**Background**

Sheet-metal workshops, body shops and school workshops cut panels, patches and curved blanks every day. Hand snips are slow in 2 mm steel. Power shears are dear, and the small ones cut curves badly. These users need a hand-lever bench shear for sheet metal that one person can work. We expect to sell 2,000 a year.

**Goals**

- Cut mild steel of 400 MPa up to 2.0 mm thick, and stainless steel up to 1.5 mm.
- Cut right through a 1 × 2 m sheet in either direction, and follow curves.
- Advance at least 60 mm per pull in 2 mm sheet.
- Need no more than 250 N of hand force at the rated thickness.
- Leave both hands free for the sheet: the lever stays where it is let go.
- Keep at least 30 mm between the grip and a level sheet at the end of the pull.
- Let the user reset the cut for 1 to 2 mm sheet, and take up wear, with ordinary hand tools.

**Constraints**

- It bolts to existing benches, which have two holes for M8 bolts, 54 mm apart and 101 mm back from the front edge.
- Shelves hang 750 mm above many of these benches. The lever must pass under them.
- Mass is 10 kg at most, as it is carried to jobs. The lever comes off with one spanner.
- Use is indoors, with oil and metal dust, at up to 100 strokes a day.
- Factory cost is to be 120 euros at most.
- The maker is a hand-tool works with a general machine shop and bought-in castings. It has no gear-cutting machines, and its fitters assemble with hand tools.

The designer's answer:

**Getting a long sheet past the frame**

I start with the force. Shearing 2 mm steel at a crossing angle of 12 degrees takes half the thickness squared, times 0.8 × 400 MPa, over tan 12°: 640 / 0.213 = 3.0 kN. Stainless of 1.5 mm and about 650 MPa needs 2.75 kN, so 3 kN is the design load.

The usual C-shaped frame needs a throat as deep as the cut is long. For a 1 m cut, 3 kN gives 3 kNm in the back. At 200 MPa that asks for arms of about 20 × 67 mm, and two of them 1 m long weigh 19 kg in iron. The limit is 10 kg, so the C loses.

Instead the frame steps out of the sheet's way. A deck starts under the lower blade, curls round and climbs like half a turn of a screw, and ends in an upright fin that carries the jaw. One side of the cut sheet rides over the deck. The upper blade presses the other side down, and it passes under the fin. Behind the blades the deck's underside is cast as a 22 degree cone whose lip lies above the sheet, so the strip is led downwards.

Bending this shape from plate and welding it would take forming tools and much labour. At 2,000 a year and 120 euros, one sand casting is the better choice. I take ductile iron with a proof stress of about 370 MPa, because the blade seat is highly stressed in tension and grey iron would be brittle there.

**Three kilonewtons from one hand**

The lower blade's toe is 93.5 mm ahead of the jaw's pivot, so the worst moment is 3 kN × 93.5 mm = 280 Nm. A plain lever at 250 N would be 1.12 m long and would hit the shelf. I need gearing.

The fin's front edge becomes a toothed sector, 40 teeth to the full circle, centred on the rear pivot. A 14-tooth pinion on the jaw's front bolt rolls down it and takes the jaw along. Because the pinion rolls, the lever turns 1 + 40/14 = 3.86 times as far as the jaw. With the pinion on a fixed axis and the sector on the jaw, the ratio would be only 2.86. At the same lever length the hand would then pull 227 N before friction, which leaves too little. With the rolling pinion and the hand 432 mm from the front bolt, it is 280 Nm / (0.432 m × 3.86) = 168 N. I estimate 200 N with friction.

The tooth count also sets where the hand ends up. The jaw swings 29.5 degrees and the lever 114, from 27 degrees behind upright to 3 degrees above level. With 13 and 41 teeth at the same 108 mm centres, the lever would turn 123 degrees and carry the grip below the sheet. So 14 it is, at the price of some leverage.

The cut lies 26 mm to the side of the fin's middle, so 3 kN also twists the jaw with 78 Nm. The jaw therefore straddles the 14 mm fin, with a 10 mm blade holder on one side and a 13 mm guide arm on the other. Two bolts with 14.9 mm shanks join them. Each screws into the arm until the jaw slides without play, and a thin nut locks it. Wear is taken up in the same way, and no bearings have to be bought.

A disc spring in the pinion's hub presses it against the holder with 2.7 kN. At a friction of 0.1 on radii that add up to about 20 mm, the drag is 5.4 Nm, against an estimated 2.7 Nm from weight. Fully raised, the lever also leans past centre onto a solid stop.

**Edges and gap**

The jaw turns nearly 30 degrees in a cut. Straight edges that still crossed at 12 degrees at the toe would start near 40 and push the sheet out. I curve both: radius 300 mm below, 400 mm above. I estimate 13 to 20 degrees in 2 mm sheet.

The lower blade is 105 mm long, 29 mm wide and 11 mm thick at its crown. Its seat rises 4 degrees to the rear, which leaves 6.4 mm at the toe; a level seat would leave 1.1 mm. Two M5 screws push the blade sideways, 0.2 mm per quarter turn. A bent clamp with one M8 bolt then jams it lengthwise against a wall skewed by 10 degrees, so the thrust can't squeeze it towards the upper blade. I set 0.3 mm for 2 mm sheet and less for thin sheet.

**Making it without gear cutters**

The frame is cast with three cores, 2 mm of stock on the fin and 1.2 degrees of draft. The sector's roots have a radius of about 2 mm, so an ordinary 4 mm end mill cuts them, in one set-up with the pivot bore. Cost decides against a hardened toothed insert: the teeth are the frame's own iron.

The pinion, its neck and the stub for the handle are one investment casting in 42CrMo4, with the teeth cast to shape and 0.5 mm of backlash. Holder and arm are sand cast flat in ductile iron. The blades are O1 tool steel, milled from flat bar, hardened to 58 HRC and ground. The clamp is laser cut from C45, bent and hardened. The pivot bolts are turned from hexagon bar.

The handle is stock tube, 25 × 2.5 mm, over a 55 mm stub. A pull of 250 N bends it with 87 Nm where the stub ends: 87,000 / 906 = 96 MPa, against a yield of 235 MPa for S235. The grip is moulded TPE. Screws, nuts and disc spring are bought.

For assembly, the lower blade, adjusters, clamp and clamp bolt go into the frame first. The upper blade is screwed to the holder. The front bolt, pinion and spring join it, and that group is laid on the fin with the teeth in mesh. The guide arm comes in from above on the far side; both bolts are set and locked. Tube, handle bolt and grip follow. Then the gap is set, and teeth and pivots are oiled.

**Against the brief**

- 2.0 mm mild and 1.5 mm stainless steel: missed as drawn, and the cut is still to be tested. I estimate 310 to 360 MPa in the seat's rear root with 3 kN in mid-cut, and 360 to 410 MPa with the full 3 kN at the toe. That is borderline against 370, though a real cut needs less force there. Before release the deck under that root must become thicker, until 3 kN at the toe gives at most 370 / 1.5 = 247 MPa, and the cut strip must still pass beneath. The depth this takes, and the new underside that leads the strip, have to be worked out together; the model doesn't have them yet.
- Any sheet length, and curves: met by the layout for length; how easily a wide 2 mm sheet bends past the deck, and the feel in curves, are to be tested.
- 60 mm per pull: met, about 70 mm in 2 mm sheet.
- 250 N: met by calculation, about 200 N at the toe; friction to be tested.
- Lever stays put: to be tested with oiled faces.
- 30 mm over the sheet: not safely met. The grip's inner end is drawn at 34 mm, but the pull takes up half the backlash, which leaves about 30. The slope where the guide arm lands must be about 1 mm higher; that ends the jaw's swing half a degree sooner and adds 14 mm.
- Resetting and wear: met for blade gap and side play with spanners, hexagon key and feeler gauge; edge quality to be tested. Worn pivot bores can't be taken up; if they wear too soon, they need bushes.
- Bench bolts: met, with 9 mm holes 54 mm apart and 101 mm behind the frame's front. A 250 N pull on the upright lever loads each with about 0.8 kN.
- Shelf at 750 mm: met, 665 mm at the highest point of the swing.
- 10 kg: met, at 7.2 kg as drawn.
- Lever off with one spanner: met, one M8 bolt.
- 100 strokes a day, in oil and metal dust: to be tested. The sector is soft iron under an estimated 850 MPa of flank pressure. It needs oil, and its pitting life must be worked out first; if that is too short, the hardened insert has to come back.
- 120 euros: not costed; castings, machining and assembly must be priced before release. The single casting, integral teeth, stock tube and plain pivots serve it.

One trade-off and one danger remain. Leverage falls to about 18 : 1 at the toe, the price of ending the pull above the sheet. And wire and over-thick stock must stay out of the throat. Someone will try them all the same, and a hardened heel that overhung its seat by 18 mm could snap and fly, so the holder's seat runs back to the blade's end. That doesn't limit the force: 30 mm from the pivot, 250 N at the hand makes about 14 kN. This stays open until blades and deck are shown to bear it, or a guard, not in the model yet, keeps such stock out. A hollow behind the heel keeps the holder clear of the deck over the full swing, by an estimated 2.5 mm.

design.py (build123d, millimetres) builds the pieces and their assembly, and ends with product, the parts list, where each made piece names the folder of its shop programs. Its other words: bodies: what moves as one, the first standing still; joins: how the copies of a body hold; joints: a tree, each at 0 in the pose drawn; holds_by: the pair that keeps a setting, or hand, or load; stops: copies that meet at the end of a range; couples: gears, screws, belts and cables; order: each copy with the way it comes from, and how far; show: about six seconds of the product at work; stands: false if it is held, hung or bolted down; mounted: what a wall, door or bench holds; planet: wheels on a carrier; edge: stands at a table's edge; yearly: how many are made in a year; spec: the ratings, loads, sizes and flows of such a product.

FILE: design.py
"""Throatless bench shear: a hand lever rolls a pinion down a toothed fin, which swings the upper blade past the lower one."""

from functools import cache
from math import acos, asin, atan2, cos, degrees, pi, radians, sin, tan

from build123d import *


# Castings
DRAFT, STOCK, SOLE_STOCK, PARTING_Y = 1.2, 2, 3.5, 19  # the frame's mould parts in the rib; its draft leaves a faint ridge on the front

# Foot and pedestal
FOOT_L, FOOT_W, FOOT_T, PAD, PAD_H = 115, 80, 10.5, 28, 1
BENCH_D, BENCH_X, BENCH_PITCH = 9, -101, 54  # clearance for M8 bench bolts
WALL_T, WALL_H, WALL_LEAN = 9, 102, 2.5
WALL_OUTLINE = [(2, -20, 2), (78, -20, 2), (50, 5, 30), (110, 103, -79.5), (28.5, 110, 2), (-5, 110, 2), (-2, 86, 5), (-60, 55, -60)]  # y, z, radius
RIB_T, RIB_ARC = 12, [(-88, 6), (-50, 35.5), (-25.5, 100)]  # x, z
RIB_ROOT = 3  # fillet under the deck

# Deck, from the nose round to the fin: x, y, top, bottom of its inner edge, then of its rim
DECK = [
    (2, 31, 112.5, 87, 2, -8.5, 110.5, 92),
    (-20, 31, 117.5, 88, -20, -10.5, 114.5, 94),
    (-42, 31, 120.5, 89, -42, -20, 117.5, 97),
    (-64, 31, 121.5, 88, -64, -30, 119, 100),
    (-84, 31.5, 121.5, 88, -100, -34, 120, 104.5),
    (-94, 34, 123.5, 89, -139, -12, 124, 109.5),
    (-95, 43, 131, 95, -175, 53, 132, 100),
    (-91, 52, 137, 105, -163, 112, 136.5, 102),
    (-82, 56, 141, 117, -107, 134, 137, 117),
    (-60, 58, 149, 127, -58, 114, 146, 132),
    (-32, 60, 157, 136, -26, 92, 154, 139),
    (-8, 62, 159, 142.5, -6, 76, 156, 142.5),
]
DECK_DRAFT = 0.6  # inner edge and rim fall back by this, for the core under the deck
# Behind the throat the underside is a shallow cone, whose lip lies above the sheet: it leads the cut strip under the spiral
RAMP_APEX, RAMP_ANGLE, RAMP_R = (-82, 47, 132.5), 22, 12
RAMP_SIDE, RAMP_FLARE = 31.5, 5  # its side wall falls back from the line of the cut

# Head: origin on the rear pivot in the middle of the fin, x forward, y up the fin, z toward the holder
PIVOT, HEAD_TILT = (-87, 62.5, 159), 5
FIN_T, PLAY, HOLDER_T, ARM_T, BORE = 14, 0.03, 10, 13, 15
REAR_R, FRONT_R = 13.5, 15  # bosses round the two bolts
OIL_D, OIL_ANGLE = 3, 160  # an oil hole leads to each pivot
SHEAR_Z, GAP = 26, 0.3  # the upper blade's face, and the gap to the lower one, set for the thickest sheet
CHEEK = FIN_T / 2 + PLAY  # inner faces of holder and guide arm, which slide on the fin

MODULE, PINION_Z, SECTOR_Z, PRESSURE, ADDENDUM, BACKLASH, GAPS, PHASE = 4, 14, 40, 25, 3.5, 0.5, 4, -5
SPAN = MODULE * (PINION_Z + SECTOR_Z) / 2
PINION_TIP, SECTOR_TIP = MODULE * PINION_Z / 2 + ADDENDUM, MODULE * SECTOR_Z / 2 + ADDENDUM
OPEN, LEAN = 21, 9.5  # degrees: the line of the bolts, and the lever's lean
LIFT, STROKE = 4.5, 25  # the jaw's swing up, to where the lever rests past centre, and down
HEEL_R, HEEL_CUT, HEEL_AT = 4, 1.2, 33  # the pinion's hollowed heel lies on the sector's rim when the blades are wide open
STOP_SLOPE, ARCH_R = 22, 20  # the guide arm lands on a slope behind the fin when they are shut

# Blades: each is tipped by BEVEL against the shear plane, which leaves an edge of 80 degrees
BEVEL = 10
LOWER_L, LOWER_W, LOWER_R, CROWN = 105, 29, 300, (17, -38.5)
LOWER_FRONT = 76.5
LOWER_T, BED_SLOPE = 11, 4  # the flat underside rises to the rear, which keeps the deck thick at the throat
LOWER_RELIEF_L, LOWER_RELIEF_H, LOWER_RELIEF_R, LOWER_CHAMFER = 15, 4.5, 10, 2  # under the rear end and the back, clear of the seat's root
UPPER_L, UPPER_W, UPPER_T, UPPER_R, UPPER_MID, UPPER_SLOPE = 92, 17.5, 5, 400, (64, -24.5), 21
SCREW_ANGLES, SCREW_IN, SCREW_HOLE, SCREW_HEAD = [-2.6 + 4 * k for k in range(3)], 9.5, 5.5, 11.2  # countersunk screws
SCREW_TAP, SCREW_DRILL = 8.5, 12  # depths from the seat; the drill just breaks out of the flare
FLARE_LAND, FLARE_H, BLADE_PROUD = 2.5, 20, 1.3
SHOULDER_H = 3  # behind the upper blade: locates it and takes the side thrust
SKEW = 10  # the lower blade's rear end is skewed, so that the clamp can't squeeze it toward the upper one
RECESS_ROOM, RECESS_RUN, RECESS_R, RECESS_ROOT = 2, 8, 5, 4  # round relief at the recess's corner
ADJUSTERS = [(12, -4.5, 30, 40), (52, -11, 12, 20)]  # ahead of and under the crown, blade to spot face, screw length
ADJUSTER_SPOT, ADJUSTER_THREAD = 7, 12  # thread length

# Clamp
CLAMP_W, CLAMP_T, CLAMP_TOP, CLAMP_R, CLAMP_BEND, CLAMP_LEAN, CLAMP_BEVEL = 29, 8, 20.5, 12, 38, 5, 30
CLAMP_ASIDE, CLAMP_BOLT_DOWN, CLAMP_HOLE = 3.5, 15, 9  # aside: clear of the upper blade's path
CLAMP_TAP, CLAMP_DRILL = 37, 39.5  # depths from under the bolt's head

# Lever
LEVER_L, TUBE_D, TUBE_WALL = 442, 25, 2.5
GRIP_L, GRIP_WALL, GRIP_END, GRIP_R, GRIP_SQUEEZE = 78, 1.4, 3, 4.5, 0.4
HUB_R, HUB_T, LUG_TIP, NECK, COLLAR_D, COLLAR_T, COLLAR_TOP = 17.5, FIN_T - 0.2, 26, 12, 26, 4, 29
STUB_D, STUB_L, STUB_ROOT, TUBE_MOUTH = 19.7, 55, 1.2, 22.5  # the tube's mouth is countersunk for the stub's root
HANDLE_BOLT_UP, HANDLE_HOLE = 28, 9

# Pivot bolts: each is screwed into the guide arm until the jaw slides without play, then locked there by a thin nut
HEAD_AF, HEAD_H, THREAD_D, THREAD_L, RELIEF_D, RELIEF_L, LEAD_IN = 19, 6.5, 12, 22, 9.4, 3, 0.5
TAKE_UP = 1.5  # between the shank's end and the arm
SHANK_D, SHANK_L = BORE - 0.1, HOLDER_T + FIN_T - TAKE_UP
# A DIN 2093 disc spring in the pinion's hub presses it on the holder with 2.7 kN; the drag holds the lever anywhere
SPRING_D, SPRING_BORE, SPRING_T, SPRING_FREE, SPRING_FITTED, SPRING_SEAT = 31.5, 16.3, 1.75, 2.45, 2.1, 32

UP, DOWN = (Align.CENTER, Align.CENTER, Align.MIN), (Align.CENTER, Align.CENTER, Align.MAX)


def spoke(radius, angle):
    return Vector(radius * cos(radians(angle)), radius * sin(radians(angle)))


FRONT = spoke(SPAN, OPEN)
BOLTS, RATIO = [Vector(), FRONT], PINION_Z / SECTOR_Z
SPRING_SUNK = SPRING_FITTED - 2 * CHEEK + HUB_T
NOSE = Plane(origin=(0, PARTING_Y, 0), z_dir=Vector(1, 0, tan(radians(WALL_LEAN))))  # the pedestal's front
HEAD = Location(PIVOT, (90 - HEAD_TILT, 0, 0))
LEVER = Location(FRONT + Vector(Z=CHEEK - HUB_T / 2), (0, 0, LEAN))
RAISED = Rot(0, 0, LIFT) * LEVER * Rot(0, 0, LIFT / RATIO)
UPPER = Pos(*UPPER_MID, SHEAR_Z) * Rot(0, 0, UPPER_SLOPE) * Rot(BEVEL, 0, 0)  # in the head: the middle of the upper edge
SEAT = HEAD * Pos(*CROWN, SHEAR_Z + GAP) * Rot(BEVEL, 0, 0)  # the crown of the lower edge
BED = SEAT * Rot(0, 0, -BED_SLOPE)  # the lower blade and its recess
LOWER_REAR, LOWER_DROP = LOWER_FRONT - LOWER_L, LOWER_R - (LOWER_R**2 - LOWER_FRONT**2) ** 0.5
CLAMP = SEAT * Pos(LOWER_FRONT, -LOWER_DROP, CLAMP_ASIDE + CLAMP_W / 2) * Rot(0, 0, CLAMP_LEAN - 90) * Rot(-90, 0, 0)  # x down the clamp, z out
CLAMP_BOLT = CLAMP * Pos(CLAMP_BOLT_DOWN, 0, CLAMP_T)
TAIL = Axis((CLAMP * Pos(CLAMP_TOP, 0, -CLAMP_R) * Rot(0, CLAMP_BEND, 0) * Location((0, 0, CLAMP_R), (0, 90, 0))))
CLAMP_LEG = (TAIL.intersect(NOSE) - TAIL.position).length  # down to the pedestal
ADJUSTER_TIPS = [SEAT * Pos(x, y, LOWER_W) for x, y, _, _ in ADJUSTERS]
SCREWS = [Pos(0, UPPER_R, -SCREW_IN) * Rot(0, 0, a) * Location((0, -UPPER_R, 0), (90, 0, 0)) for a in SCREW_ANGLES]
HANDLE_BOLT = Location((-TUBE_D / 2, COLLAR_TOP + HANDLE_BOLT_UP, 0), (0, -90, 0))
FIN_OIL = HEAD * Rot(0, 0, OIL_ANGLE) * Location((REAR_R, 0, 0), (0, 90, 0))
SECTOR_GAPS = [OPEN - PHASE * RATIO - k * 360 / SECTOR_Z for k in range(GAPS)]
PINION_GAPS = [180 + OPEN + PHASE - LEAN + (k - 0.5) * 360 / PINION_Z for k in range(GAPS + 1)]

# Outlines: x, y and radius of each round, anticlockwise; a negative radius is a hollow
REAR_BOSS, FRONT_BOSS = (0, 0, REAR_R), (FRONT.X, FRONT.Y, FRONT_R)
HEEL = (RAISED.inverse() * Pos(spoke(SECTOR_TIP + HEEL_R - HEEL_CUT, HEEL_AT))).position
NAPE, NAPE_R = Vector(-NECK - 5, 21), 5  # the hollow of the lever's neck, above the heel
HUB_OIL = Location(Plane(NAPE, z_dir=NAPE))
STOP = Location(spoke(SPAN, OPEN - STROKE), (0, 0, -STOP_SLOPE)) * Pos(Y=-FRONT_R)  # on the slope, under the front bolt
ARCH, RIDGE, SLOPE_END = (Rot(0, 0, STROKE) * STOP * Pos(-58, -ARCH_R)).position, (STOP * Pos(-52, -15)).position, (STOP * Pos(Y=10.5)).position
# The holder backs the upper blade right to its heel; the hollow behind the heel clears the deck when the blades are shut
HOLDER_OUTLINE = [REAR_BOSS, (9.5, -20, -7.5), (20, -37, 3), (99, -5, 3), (106, 14, -8), FRONT_BOSS, (76, 89, -39), (38.5, 61, 7.5), (68, -7, 81)]
ARM_OUTLINE = [(0, 0, FRONT_R), (ARCH.X, ARCH.Y, -ARCH_R), FRONT_BOSS, (72, 78, -30), (34.5, 56, 11), (67, -7, 80)]  # lower edge
FIN_OUTLINE = [REAR_BOSS, (21, -7, -6.5), (31, -22.5, 3), (81, -16, 3), (0, 0, SECTOR_TIP + STOCK), (68, 45.5, 4), (71, 74.5, -25), (39, 58.5, 8.5), (68, -8, 80)]
NECK_OUTLINE = [(0, 0, HUB_R - 0.5), (NECK + 12, 18, -12), (NECK - 2.5, COLLAR_TOP - 3, 2.5), (2.5 - NECK, COLLAR_TOP - 3, 2.5), (NAPE.X, NAPE.Y, -NAPE_R), (HEEL.X, HEEL.Y, HEEL_R), (-22, 3, HEEL_R)]
FIN_FACE = [(0, 5, 20), (36, -8, 20), (85, -8, 20), (85, 60, 20), (0, 60, 20)]  # faced areas on the holder's side
FIN_BACK = [(-8, -3.5, 10.5), (0, -3.5, 10.5), (RIDGE.X, RIDGE.Y, -15), (SLOPE_END.X, SLOPE_END.Y, 10.5), (95, 70, 10.5), (-8, 70, 10.5)]  # and the arm's


def belt(rounds):
    """The face inside a row of rounds that are joined by tangents."""
    tangents = []
    for (x0, y0, r0), (x1, y1, r1) in zip(rounds, rounds[1:] + rounds[:1]):
        way = degrees(atan2(y1 - y0, x1 - x0) + asin((r0 - r1) / Vector(x1 - x0, y1 - y0).length))
        tangents.append(Edge.make_line(Vector(x0, y0) + spoke(r0, way - 90), Vector(x1, y1) + spoke(r1, way - 90)))
    arcs = [Edge.make_tangent_arc(a @ 1, a % 1, b @ 0) for a, b in zip(tangents, tangents[1:] + tangents[:1])]
    return Face(Wire(tangents + arcs))


def tooth_gap(teeth, start, tip):
    """One gap about +x: a full round root, and from the radius start two involute flanks of three arcs each."""
    pressure = radians(PRESSURE)
    base = MODULE * teeth / 2 * cos(pressure)
    half = (pi / 2 + BACKLASH / 2 / MODULE) / teeth - tan(pressure) + pressure
    radii = [start + (tip + 0.5 - start) * k for k in (0, 0.2, 0.55, 1)]
    points = [spoke(r, degrees(half + tan(acos(base / r)) - acos(base / r))) for r in radii]
    with BuildSketch() as gap:
        with BuildLine():
            way = spoke(1, degrees(half + tan(acos(base / start))))
            TangentArc(points[0], (points[0].X, -points[0].Y), tangent=-way)
            flank = []
            for a, b in zip(points, points[1:]):
                flank.append(TangentArc(a, b, tangent=way))
                way = flank[-1] % 1
            mirror(flank, Plane.XZ)
            end = points[-1]
            Polyline(end, (tip + 3, end.Y), (tip + 3, -end.Y), (end.X, -end.Y))
        make_face()
    return gap.face()


SECTOR_GAP, PINION_GAP = tooth_gap(SECTOR_Z, 77.1, SECTOR_TIP), tooth_gap(PINION_Z, 25.7, PINION_TIP)


def deck_section(x0, y0, top0, bottom0, x1, y1, top1, bottom1):
    inset = Vector(x1 - x0, y1 - y0).normalized() * DECK_DRAFT
    face = Face(Wire.make_polygon([(x0, y0, top0), (x1, y1, top1), Vector(x1, y1, bottom1) - inset, Vector(x0, y0, bottom0) + inset]))
    return face.fillet_2d(1.5, face.vertices())


@cache
def frame_casting():
    """The frame as it leaves the sand, with stock under the foot and on the fin."""
    parting, lean = Plane.XZ.offset(-PARTING_Y), tan(radians(WALL_LEAN))
    with BuildPart() as casting:
        # foot, front wall and rib: one half, mirrored, then trimmed to the wall's outline
        with BuildSketch(parting) as side:
            Polygon((-FOOT_L, -SOLE_STOCK), (SOLE_STOCK * lean, -SOLE_STOCK), (-WALL_H * lean, WALL_H), (-WALL_T - WALL_H * lean, WALL_H), (-WALL_T, FOOT_T), (-FOOT_L, FOOT_T), align=None)
            fillet(side.vertices().sort_by_distance((-WALL_T, FOOT_T))[0], 4)
        extrude(amount=FOOT_W)
        draft(casting.faces().filter_by(Axis.Y, reverse=True), parting, DRAFT)
        with BuildPart() as rib:
            with BuildSketch(parting):
                with BuildLine():
                    ThreePointArc(*RIB_ARC)
                    Polyline(RIB_ARC[2], (-WALL_T, RIB_ARC[2][1]), (-WALL_T / 2, RIB_ARC[0][1]), RIB_ARC[0])
                make_face()
            extrude(amount=RIB_T / 2)
            fillet(rib.edges().filter_by(GeomType.CIRCLE).sort_by(Axis.Y)[0], 4)
        fillet([e for e in casting.edges(Select.NEW) if e.center().Z < WALL_H - 10 and e.center().Y < PARTING_Y - 0.1], 3)
        mirror(about=parting)
        with BuildSketch(Plane.YZ):
            add(belt(WALL_OUTLINE))
        extrude(amount=2 * FOOT_L, both=True, mode=Mode.INTERSECT)
        fillet(casting.edges(Select.NEW).filter_by_position(Axis.Z, 0, WALL_H - 2), 2)
        # spiral deck, blended into the rib, and flush with the wall at the nose
        with BuildPart() as deck:
            add(rib)
            mirror(about=parting)
            loft([deck_section(*row) for row in DECK])
            fillet(deck.edges(Select.NEW), RIB_ROOT)
            for angle in (DRAFT, -DRAFT):
                split(bisect_by=NOSE.rotated((0, 0, angle)), keep=Keep.BOTTOM)
            with BuildPart(mode=Mode.SUBTRACT) as ramp:
                with Locations(RAMP_APEX):
                    Cone(FOOT_L, 0, FOOT_L * tan(radians(RAMP_ANGLE)), align=DOWN)
                split(bisect_by=Plane((RAMP_APEX[0], RAMP_SIDE, 0), z_dir=spoke(1, 90 + RAMP_FLARE)))
                fillet(ramp.edges().filter_by(GeomType.HYPERBOLA), RAMP_R)
        # fin
        with BuildSketch(Plane(HEAD).offset(-FIN_T / 2 - STOCK)):
            add(belt(FIN_OUTLINE))
        extrude(amount=FIN_T + 2 * STOCK, taper=DRAFT)
        fillet(casting.edges(Select.NEW).sort_by(Axis.X)[:-1], 2)
    return casting.part


def recess():
    """The lower blade's seat, seen from above; a relief clears the blade's corner."""
    corner = Vector(LOWER_REAR, -LOWER_W) - spoke(RECESS_ROOM / cos(radians(SKEW)), 90 - SKEW)
    far, front = corner + spoke(LOWER_W + RECESS_RUN, 90 - SKEW), LOWER_FRONT + 2 * RECESS_R
    with BuildSketch() as plan:
        Polygon(corner, (front, corner.Y), (front, far.Y), far, align=None)
        fillet(plan.vertices().sort_by(Axis.X)[:2], RECESS_R)
    with BuildSketch() as relief:
        with Locations(corner + spoke(RECESS_R - 0.5, 45 - SKEW / 2)):
            Circle(RECESS_R)
    return plan.face(), relief.face()


def make_frame():
    with BuildPart() as frame:
        add(frame_casting())
        # sole, relieved between four pads, and bench holes
        split(bisect_by=Plane.XY)
        with Locations((-FOOT_L / 2, FOOT_W / 2)):
            Box(FOOT_L - 2 * PAD, 2 * FOOT_W, 2 * PAD_H, mode=Mode.SUBTRACT)
            Box(2 * FOOT_L, FOOT_W - 2 * PAD, 2 * PAD_H, mode=Mode.SUBTRACT)
        with Locations((BENCH_X, FOOT_W / 2)), GridLocations(0, BENCH_PITCH, 1, 2):
            Cylinder(BENCH_D / 2, 3 * FOOT_T, mode=Mode.SUBTRACT)
        # both faces of the fin
        with BuildSketch(Plane(HEAD).offset(FIN_T / 2)):
            add(belt(FIN_FACE))
        extrude(amount=STOCK + 1, mode=Mode.SUBTRACT)
        with BuildSketch(Plane(HEAD).offset(-FIN_T / 2)):
            add(belt(FIN_BACK))
        extrude(amount=-60, mode=Mode.SUBTRACT)
        # sector and rear pivot
        with BuildSketch(Plane(HEAD)):
            Polygon((0, 0), spoke(120, -15), spoke(120, 42), align=None)
            Circle(SECTOR_TIP, mode=Mode.SUBTRACT)
            add([SECTOR_GAP.rotate(Axis.Z, angle) for angle in SECTOR_GAPS])
            Circle(BORE / 2)
        extrude(amount=FIN_T / 2 + STOCK + 0.2, both=True, mode=Mode.SUBTRACT)
        with Locations(FIN_OIL):
            Hole(OIL_D / 2, REAR_R)
        # blade seat, adjusters and clamp bolt
        for plan in recess():
            with BuildPart(mode=Mode.SUBTRACT) as pocket:
                with BuildSketch(Plane(BED * Location((0, -LOWER_T, 0), (-90, 0, 0)))):
                    add(plan)
                extrude(amount=LOWER_T + 10)
                fillet(pocket.faces().sort_by(Axis.Z)[0].edges(), RECESS_ROOT)
        for tip, (_, _, spot, _) in zip(ADJUSTER_TIPS, ADJUSTERS):
            with Locations(tip * Pos(Z=spot)):
                Cylinder(ADJUSTER_SPOT / 2, 10, align=UP, mode=Mode.SUBTRACT)
                Cylinder(2.5, spot, align=DOWN, mode=Mode.SUBTRACT)
                if spot > ADJUSTER_THREAD:
                    Cylinder(2.75, spot - ADJUSTER_THREAD, align=DOWN, mode=Mode.SUBTRACT)
        with Locations(CLAMP_BOLT):
            Cylinder(4, CLAMP_TAP, align=DOWN, mode=Mode.SUBTRACT)
            Cylinder(3.4, CLAMP_DRILL, align=DOWN, mode=Mode.SUBTRACT)
    return frame.part


def holder_casting():
    """With stock on its back and under its foot."""
    back, face, lip = CHEEK - STOCK, CHEEK + HOLDER_T, SHEAR_Z - BLADE_PROUD
    middle = Pos(*UPPER_MID) * Rot(0, 0, UPPER_SLOPE)
    with BuildPart() as casting:
        # plate and flare, which follows the blade's curve
        with BuildSketch(Plane(middle * Location((0, UPPER_R, 0), (90, -90, 0)))) as section:
            seat = UPPER_R - UPPER_T
            Polygon((seat - 100, back), (seat + 15, back), (seat + 15, lip), (seat - FLARE_LAND, lip), (seat - FLARE_H, face), (seat - 100, face), align=None)
            fillet(section.vertices().filter_by_position(Axis.X, seat - FLARE_H - 1, seat), 4)
        revolve(axis=Axis(middle * Pos(Y=UPPER_R)))
        with BuildSketch(Plane.XY.offset(back)):
            add(belt(HOLDER_OUTLINE))
        extrude(amount=SHEAR_Z, taper=DRAFT, mode=Mode.INTERSECT)
        fillet(casting.edges(Select.NEW).filter_by_position(Axis.Z, face - 0.1, SHEAR_Z), 2)
    return casting.part


def make_holder():
    with BuildPart() as holder:
        add(holder_casting())
        split(bisect_by=Plane.XY.offset(CHEEK))
        with Locations(*BOLTS):
            Hole(BORE / 2)
        # blade seat, its shoulder and its screws
        for radius, depth in ((UPPER_R - UPPER_T, UPPER_W), (UPPER_R - UPPER_T + SHOULDER_H, SHEAR_Z)):
            with BuildSketch(Plane(UPPER * Pos(0, UPPER_R, -depth))):
                Circle(UPPER_R + 10)
                Circle(radius, mode=Mode.SUBTRACT)
            extrude(amount=2 * depth, mode=Mode.SUBTRACT)
        with Locations(*[UPPER * screw for screw in SCREWS]):
            Cylinder(2.5, UPPER_T + SCREW_TAP, align=DOWN, mode=Mode.SUBTRACT)
            Cylinder(2.1, UPPER_T + SCREW_DRILL, align=DOWN, mode=Mode.SUBTRACT)
            with Locations((0, 0, -UPPER_T - SCREW_DRILL)):
                Cone(0, 2.1, 2.1 * tan(radians(31)), align=DOWN, mode=Mode.SUBTRACT)
    return holder.part


def arm_casting():
    """With stock on its inner face."""
    with BuildPart() as casting:
        with BuildSketch(Plane.XY.offset(STOCK - CHEEK)):
            add(belt(ARM_OUTLINE))
        extrude(amount=-ARM_T - STOCK, taper=DRAFT)
        fillet(casting.edges().group_by(Axis.Z)[0], 1.5)
    return casting.part


def make_guide_arm():
    with BuildPart() as arm:
        add(arm_casting())
        split(bisect_by=Plane.XY.offset(-CHEEK), keep=Keep.BOTTOM)
        with Locations(*BOLTS):
            Hole(THREAD_D / 2)
    return arm.part


def pinion_outline():
    """The hub with its teeth; the last is a short lug with a straight back."""
    with BuildSketch() as outline:
        for tip, corners in ((PINION_TIP, [spoke(60, a) for a in PINION_GAPS]), (LUG_TIP, [spoke(60, PINION_GAPS[-1]), (NECK - 3, -40), (NECK + 3, 0)])):
            with BuildSketch():
                Circle(tip)
                Polygon((0, 0), *corners, align=None, mode=Mode.INTERSECT)
        Circle(HUB_R)
    return outline.face()

def pinion_casting(stock=0):
    """With stock on the hub's faces and the stub; the teeth are cast to shape."""
    with BuildPart() as casting:
        # neck and heel
        with BuildSketch():
            add(belt(NECK_OUTLINE))
        extrude(amount=HUB_T / 2 - 0.5, both=True)
        fillet(casting.edges().filter_by(Axis.Z, reverse=True), 2)
        with Locations(RAISED.inverse()):
            Cylinder(SECTOR_TIP, 2 * HUB_T, mode=Mode.SUBTRACT)
        # hub and teeth
        with BuildSketch():
            add(pinion_outline())
        extrude(amount=HUB_T / 2 + stock, both=True)
        with BuildSketch():
            add([PINION_GAP.rotate(Axis.Z, angle) for angle in PINION_GAPS])
        extrude(amount=HUB_T, both=True, mode=Mode.SUBTRACT)
        # collar and stub
        with BuildSketch() as section:
            top, stub = COLLAR_TOP + STUB_L + stock, STUB_D / 2 + stock
            Polygon((0, COLLAR_TOP - COLLAR_T), (COLLAR_D / 2, COLLAR_TOP - COLLAR_T), (COLLAR_D / 2, COLLAR_TOP + stock), (stub, COLLAR_TOP + stock), (stub, top), (0, top), align=None)
            fillet(section.vertices().sort_by_distance((COLLAR_D, 0))[0], 1.5)
            fillet(section.vertices().sort_by_distance((stub, COLLAR_TOP))[0], STUB_ROOT)
            chamfer(section.vertices().sort_by_distance((stub, top))[0], 1.5)
        revolve(axis=Axis.Y)
    return casting.part

def make_pinion_lever():
    with BuildPart() as lever:
        add(pinion_casting())
        with Locations(Location((0, 0, -HUB_T / 2), (180, 0, 0))):
            CounterBoreHole(BORE / 2, SPRING_SEAT / 2, SPRING_SUNK)
        with Locations(HUB_OIL):
            Hole(OIL_D / 2, NAPE.length - BORE / 3)
        with Locations(HANDLE_BOLT):
            Hole(4)
    return lever.part


def upper_profile(stock=0):
    """The upper blade from the side: a curved strip."""
    with BuildSketch() as side:
        with Locations((0, UPPER_R)):
            Circle(UPPER_R + stock)
            Circle(UPPER_R - UPPER_T - stock, mode=Mode.SUBTRACT)
        Rectangle(UPPER_L, 4 * UPPER_T, mode=Mode.INTERSECT)
    return side.face()


def make_upper_blade():
    with BuildPart() as blade:
        extrude(upper_profile(), UPPER_W, dir=(0, 0, -1))
        split(bisect_by=Plane.XY.rotated((-BEVEL, 0, 0)), keep=Keep.BOTTOM)
        with Locations(*SCREWS):
            CounterSinkHole(SCREW_HOLE / 2, SCREW_HEAD / 2, UPPER_T + 1, 90)
    return blade.part


def lower_profile(stock=0):
    """The lower blade from the side: straight up to the crown, then falling to an end that leans with the clamp; stock lies over and under it."""
    rear, bottom = LOWER_REAR - 3, -LOWER_T - stock
    heel, crown, toe = (Vector(x, y + stock).rotate(Axis.Z, BED_SLOPE) for x, y in ((rear, 0), (0, 0), (LOWER_FRONT, -LOWER_DROP)))
    lean, step = CLAMP_LEAN + BED_SLOPE, Vector(rear + LOWER_RELIEF_L - LOWER_RELIEF_H, LOWER_RELIEF_H - LOWER_T)
    foot = toe + spoke((toe.Y - bottom) / cos(radians(lean)), lean - 90)
    with BuildSketch() as side:
        with BuildLine():
            Polyline(crown, heel, (rear, step.Y), step, (rear + LOWER_RELIEF_L + stock, bottom), foot, toe)
            RadiusArc(toe, crown, -LOWER_R)
        make_face()
        fillet(side.vertices().sort_by_distance(step)[0], LOWER_RELIEF_R)
    return side.face()


def make_lower_blade():
    with BuildPart() as blade:
        extrude(lower_profile(), LOWER_W, dir=(0, 0, 1))
        chamfer(blade.edges().group_by(Axis.Z)[-1].sort_by(Axis.Y)[0], LOWER_CHAMFER)
        split(bisect_by=Plane(Rot(0, 0, BED_SLOPE) * Rot(-BEVEL, 0, 0)))
        split(bisect_by=Plane(Location((LOWER_REAR, 0, LOWER_W), (0, 90 - SKEW, 0))))
    return blade.part


def make_clamp():
    with BuildPart() as clamp:
        with BuildSketch(Plane.XZ):
            with BuildLine():
                sides = []
                for out in (0, CLAMP_T):
                    top = Line((out * tan(radians(CLAMP_BEVEL)), out), (CLAMP_TOP, out))
                    bend = JernArc(top @ 1, top % 1, CLAMP_R + out, -CLAMP_BEND)
                    sides.append((top @ 0, PolarLine(bend @ 1, CLAMP_LEG, -CLAMP_BEND) @ 1))
                for a, b in zip(*sides):
                    Line(a, b)
            make_face()
        extrude(amount=CLAMP_W / 2, both=True)
        with Locations((CLAMP_BOLT_DOWN, 0, CLAMP_T)):
            Hole(CLAMP_HOLE / 2)
    return clamp.part


def make_handle():
    with BuildPart() as handle:
        with BuildSketch():
            Circle(TUBE_D / 2)
            Circle(TUBE_D / 2 - TUBE_WALL, mode=Mode.SUBTRACT)
        extrude(amount=LEVER_L - GRIP_END)
        chamfer(handle.edges().group_by(Axis.Z)[0].sort_by(SortBy.RADIUS)[0], TUBE_MOUTH / 2 - TUBE_D / 2 + TUBE_WALL)
        with Locations(Location((-TUBE_D / 2, 0, HANDLE_BOLT_UP), (0, -90, 0))):
            Hole(HANDLE_HOLE / 2, TUBE_D / 2)
    return handle.part


def make_grip():
    with BuildPart() as grip:
        Cylinder(TUBE_D / 2 + GRIP_WALL, GRIP_L, align=UP)
        fillet(grip.edges().sort_by(Axis.Z)[-1], GRIP_R)
        Cylinder(TUBE_D / 2 - GRIP_SQUEEZE, GRIP_L - GRIP_END, align=UP, mode=Mode.SUBTRACT)
    return grip.part


def hexagon(flats, height):
    """A head or nut on z = 0, its top corners turned off at 30 degrees."""
    with BuildPart() as part:
        with BuildSketch():
            RegularPolygon(flats / 2, 6, major_radius=False)
        extrude(amount=height)
        with BuildSketch(Plane.XZ):
            Polygon((0, 0), (flats / 2 - 0.4 + height * tan(radians(60)), 0), (flats / 2 - 0.4, height), (0, height), align=None)
        revolve(axis=Axis.Z, mode=Mode.INTERSECT)
    return part.part


def make_pivot_bolt():
    with BuildPart() as bolt:
        add(hexagon(HEAD_AF, HEAD_H))
        Cylinder(SHANK_D / 2, SHANK_L, align=DOWN)
        chamfer(bolt.edges().sort_by(Axis.Z)[0], LEAD_IN)
        Cylinder(RELIEF_D / 2, SHANK_L + RELIEF_L, align=DOWN)
        with Locations((0, 0, -SHANK_L - RELIEF_L)):
            Cylinder(THREAD_D / 2, THREAD_L - RELIEF_L, align=DOWN)
        chamfer(bolt.edges().sort_by(Axis.Z)[0], 1.2)
    return bolt.part


def make_bolt(length):
    with BuildPart() as bolt:
        add(hexagon(13, 5.3))
        Cylinder(4, length, align=DOWN)
    return bolt.part


def make_nut(thread, flats, height):
    with BuildPart() as nut:
        add(hexagon(flats, height))
        Hole(thread / 2)
    return nut.part


def make_spring_washer():
    """As fitted: a cone that stands on its inner rim."""
    inner, outer, dish = SPRING_BORE / 2, SPRING_D / 2, SPRING_FITTED - SPRING_T
    with BuildPart() as washer:
        with BuildSketch(Plane.XZ):
            Polygon((inner, 0), (outer, dish), (outer, SPRING_FITTED), (inner, SPRING_T), align=None)
        revolve(axis=Axis.Z)
    return washer.part


def make_socket_screw(length, countersunk=False):
    with BuildPart() as screw:
        Cylinder(2.5, length, align=DOWN)
        if countersunk:
            Cone(2.5, 5.6, 3.1, align=DOWN)
        with BuildSketch():
            RegularPolygon(1.5 if countersunk else 1.25, 6, major_radius=False)
        extrude(amount=-2.3, mode=Mode.SUBTRACT)
    return screw.part


if __name__ == "__main__":
    pivot_bolt, pivot_nut, blade_screw = make_pivot_bolt(), make_nut(THREAD_D, 18, 6), make_socket_screw(12, True)
    tube = HEAD * LEVER * Location((0, COLLAR_TOP, 0), (-90, 0, 0))
    assembly = Compound(children=[
        Location() * make_frame(),  # Frame-1
        BED * make_lower_blade(),  # Lower blade-1
        CLAMP * make_clamp(),  # Clamp-1
        CLAMP_BOLT * Rot(0, 0, 30) * make_bolt(35),  # Clamp bolt-1
        ADJUSTER_TIPS[0] * Pos(Z=ADJUSTERS[0][3]) * make_socket_screw(ADJUSTERS[0][3]),  # Long adjuster-1
        ADJUSTER_TIPS[1] * Pos(Z=ADJUSTERS[1][3]) * make_socket_screw(ADJUSTERS[1][3]),  # Short adjuster-1
        HEAD * make_holder(),  # Blade holder-1
        HEAD * UPPER * make_upper_blade(),  # Upper blade-1
        *[HEAD * UPPER * screw * blade_screw for screw in SCREWS],  # Blade screw
        HEAD * make_guide_arm(),  # Guide arm-1
        *[HEAD * Location((at.X, at.Y, CHEEK + HOLDER_T), (0, 0, 15)) * pivot_bolt for at in BOLTS],  # Pivot bolt
        *[HEAD * Location((at.X, at.Y, -CHEEK - ARM_T), (180, 0, 30)) * pivot_nut for at in BOLTS],  # Pivot nut
        HEAD * Pos(FRONT.X, FRONT.Y, -CHEEK) * make_spring_washer(),  # Spring washer-1
        HEAD * LEVER * make_pinion_lever(),  # Pinion lever-1
        tube * make_handle(),  # Handle-1
        HEAD * LEVER * HANDLE_BOLT * Rot(0, 0, 30) * make_bolt(20),  # Handle bolt-1
        tube * Pos(Z=LEVER_L - GRIP_L) * make_grip(),  # Grip-1
    ])

# Rating: 2 mm mild steel. Newtons between the blades, their reach from the pivot, and a place ahead of the crown
CUT_FORCE, CUT_REACH, CUT_AT = 3000, CROWN[0] + LOWER_FRONT, 45
PAINT = "#5e5f61 paint"
ACROSS = -Plane(HEAD).z_dir  # along the pivots, away from the holder
ALONG_LEVER, SWING, REST = Plane(HEAD * LEVER).y_dir, STROKE / RATIO, -LIFT / RATIO


def put(copies, way, travel):
    return {"put": copies, "from": way, "travel": travel}


product = {
    "name": "Throatless bench shear",
    "yearly": 2000,
    "pieces": {
        "Frame": {"folder": "frame", "material": "ductile iron", "finish": PAINT},  # pearlitic, EN-GJS-600-3
        "Blade holder": {"folder": "holder", "material": "ductile iron", "finish": PAINT},  # EN-GJS-600-3
        "Guide arm": {"folder": "guide_arm", "material": "ductile iron", "finish": PAINT},  # EN-GJS-600-3
        "Pinion lever": {"folder": "pinion_lever", "material": "alloy steel 42CrMo4", "finish": PAINT},
        "Upper blade": {"folder": "upper_blade", "material": "tool steel O1", "finish": "steel"},
        "Lower blade": {"folder": "lower_blade", "material": "tool steel O1", "finish": "steel"},
        "Clamp": {"folder": "clamp", "material": "steel C45", "finish": PAINT},
        "Pivot bolt": {"folder": "pivot_bolt", "material": "alloy steel 42CrMo4", "finish": "blackened steel",
                       "threads": [{"male": True, "d": THREAD_D, "pitch": 1.75, "from": [0, 0, -SHANK_L - RELIEF_L], "to": [0, 0, -SHANK_L - THREAD_L]}]},
        "Handle": {"folder": "handle", "material": "mild steel S235", "finish": PAINT},
        "Grip": {"folder": "grip", "material": "TPE", "finish": "black plastic"},
        "Clamp bolt": {"bought": "ISO4017 M8x35", "finish": "blackened steel"},
        "Handle bolt": {"bought": "ISO4017 M8x20", "finish": "blackened steel"},
        "Long adjuster": {"bought": "ISO4026 M5x40", "finish": "blackened steel"},
        "Short adjuster": {"bought": "ISO4026 M5x20", "finish": "blackened steel"},
        "Blade screw": {"bought": "ISO10642 M5x12", "finish": "blackened steel"},
        "Pivot nut": {"bought": "ISO4035 M12", "finish": "blackened steel"},
        "Spring washer": {"bought": f"disc spring DIN 2093 A {SPRING_D} x {SPRING_BORE} x {SPRING_T}, free height {SPRING_FREE}", "material": "spring steel", "finish": "blackened steel", "grams": 8},
    },
    "bodies": {
        "frame": ["Frame-1"],
        "jaw": ["Blade holder-1", "Upper blade-1", "Blade screw-1", "Blade screw-2", "Blade screw-3", "Guide arm-1", "Pivot bolt-1", "Pivot bolt-2", "Pivot nut-1", "Pivot nut-2"],
        "lever": ["Pinion lever-1", "Spring washer-1", "Handle-1", "Handle bolt-1", "Grip-1"],
    },
    "joins": [["Grip-1", "Handle-1", "press"]],
    "joints": [
        {"name": "jaw", "type": "hinge", "on": "frame", "moves": "jaw", "at": PIVOT, "axis": ACROSS, "range": [-LIFT, STROKE]},
        {"name": "lever", "type": "hinge", "on": "jaw", "moves": "lever", "at": (HEAD * LEVER).position, "axis": ACROSS, "range": [REST, SWING], "holds_by": ["Spring washer-1", "Guide arm-1"]},
    ],
    "couples": [{"follows": "jaw", "drive": "lever", "ratio": RATIO, "between": ["Frame-1", "Pinion lever-1"], "planet": True}],
    "stops": [
        {"joint": "lever", "at": REST, "between": ["Pinion lever-1", "Frame-1"]},
        {"joint": "lever", "at": SWING, "between": ["Guide arm-1", "Frame-1"]},
    ],
    "order": [
        {"put": ["Frame-1"]},
        put(["Lower blade-1"], Plane(BED).y_dir, 20),
        put(["Long adjuster-1", "Short adjuster-1"], Plane(SEAT).z_dir, 50),
        put(["Clamp-1"], Plane(CLAMP).z_dir, 30),
        put(["Clamp bolt-1"], Plane(CLAMP).z_dir, 40),
        {"group": "holder", "steps": [
            {"put": ["Blade holder-1"]},
            put(["Upper blade-1"], -Plane(HEAD * UPPER).y_dir, 20),
            *[put([f"Blade screw-{k}"], Plane(HEAD * UPPER * screw).z_dir, 20) for k, screw in enumerate(SCREWS, 1)],
            put(["Pivot bolt-2"], -ACROSS, 50),
            put(["Pinion lever-1"], ACROSS, 40),
            put(["Spring washer-1"], ACROSS, 40),
        ]},
        put(["@holder"], -ACROSS, 80),
        {"put": ["Guide arm-1"], "path": [ACROSS * (THREAD_L + 3), [0, 0, 100]]},
        put(["Pivot bolt-1"], -ACROSS, 50),
        put(["Pivot nut-1", "Pivot nut-2"], ACROSS, 20),
        put(["Handle-1"], ALONG_LEVER, STUB_L + 10),
        put(["Handle bolt-1"], Plane(HEAD * LEVER * HANDLE_BOLT).z_dir, 30),
        put(["Grip-1"], ALONG_LEVER, GRIP_L + 10),
    ],
    "show": [{"move": {"lever": SWING}, "seconds": 1.8}, {"move": {"lever": REST}, "seconds": 1.2}] * 2,
    "stands": False,
    "mounted": ["Frame-1"],
    "edge": [1, 0, 5],
    "spec": {
        "grams": 8000,
        "work": [{"drive": "lever", "by": "arm", "out": "jaw", "travel": LIFT + STROKE, "newtons": CUT_FORCE * CUT_REACH}],
        "loads": [
            {"on": "Lower blade-1", "newtons": CUT_FORCE, "way": -Plane(HEAD).y_dir, "at": (SEAT * Pos(CUT_AT, -3, 2)).position},
            {"on": "Upper blade-1", "newtons": CUT_FORCE, "way": Plane(HEAD).y_dir, "at": (HEAD * UPPER).position},
            {"joint": "lever", "newtons": 250},
        ],
        "mates": [["Frame-1", f"holes {BENCH_PITCH}"]],
    },
}
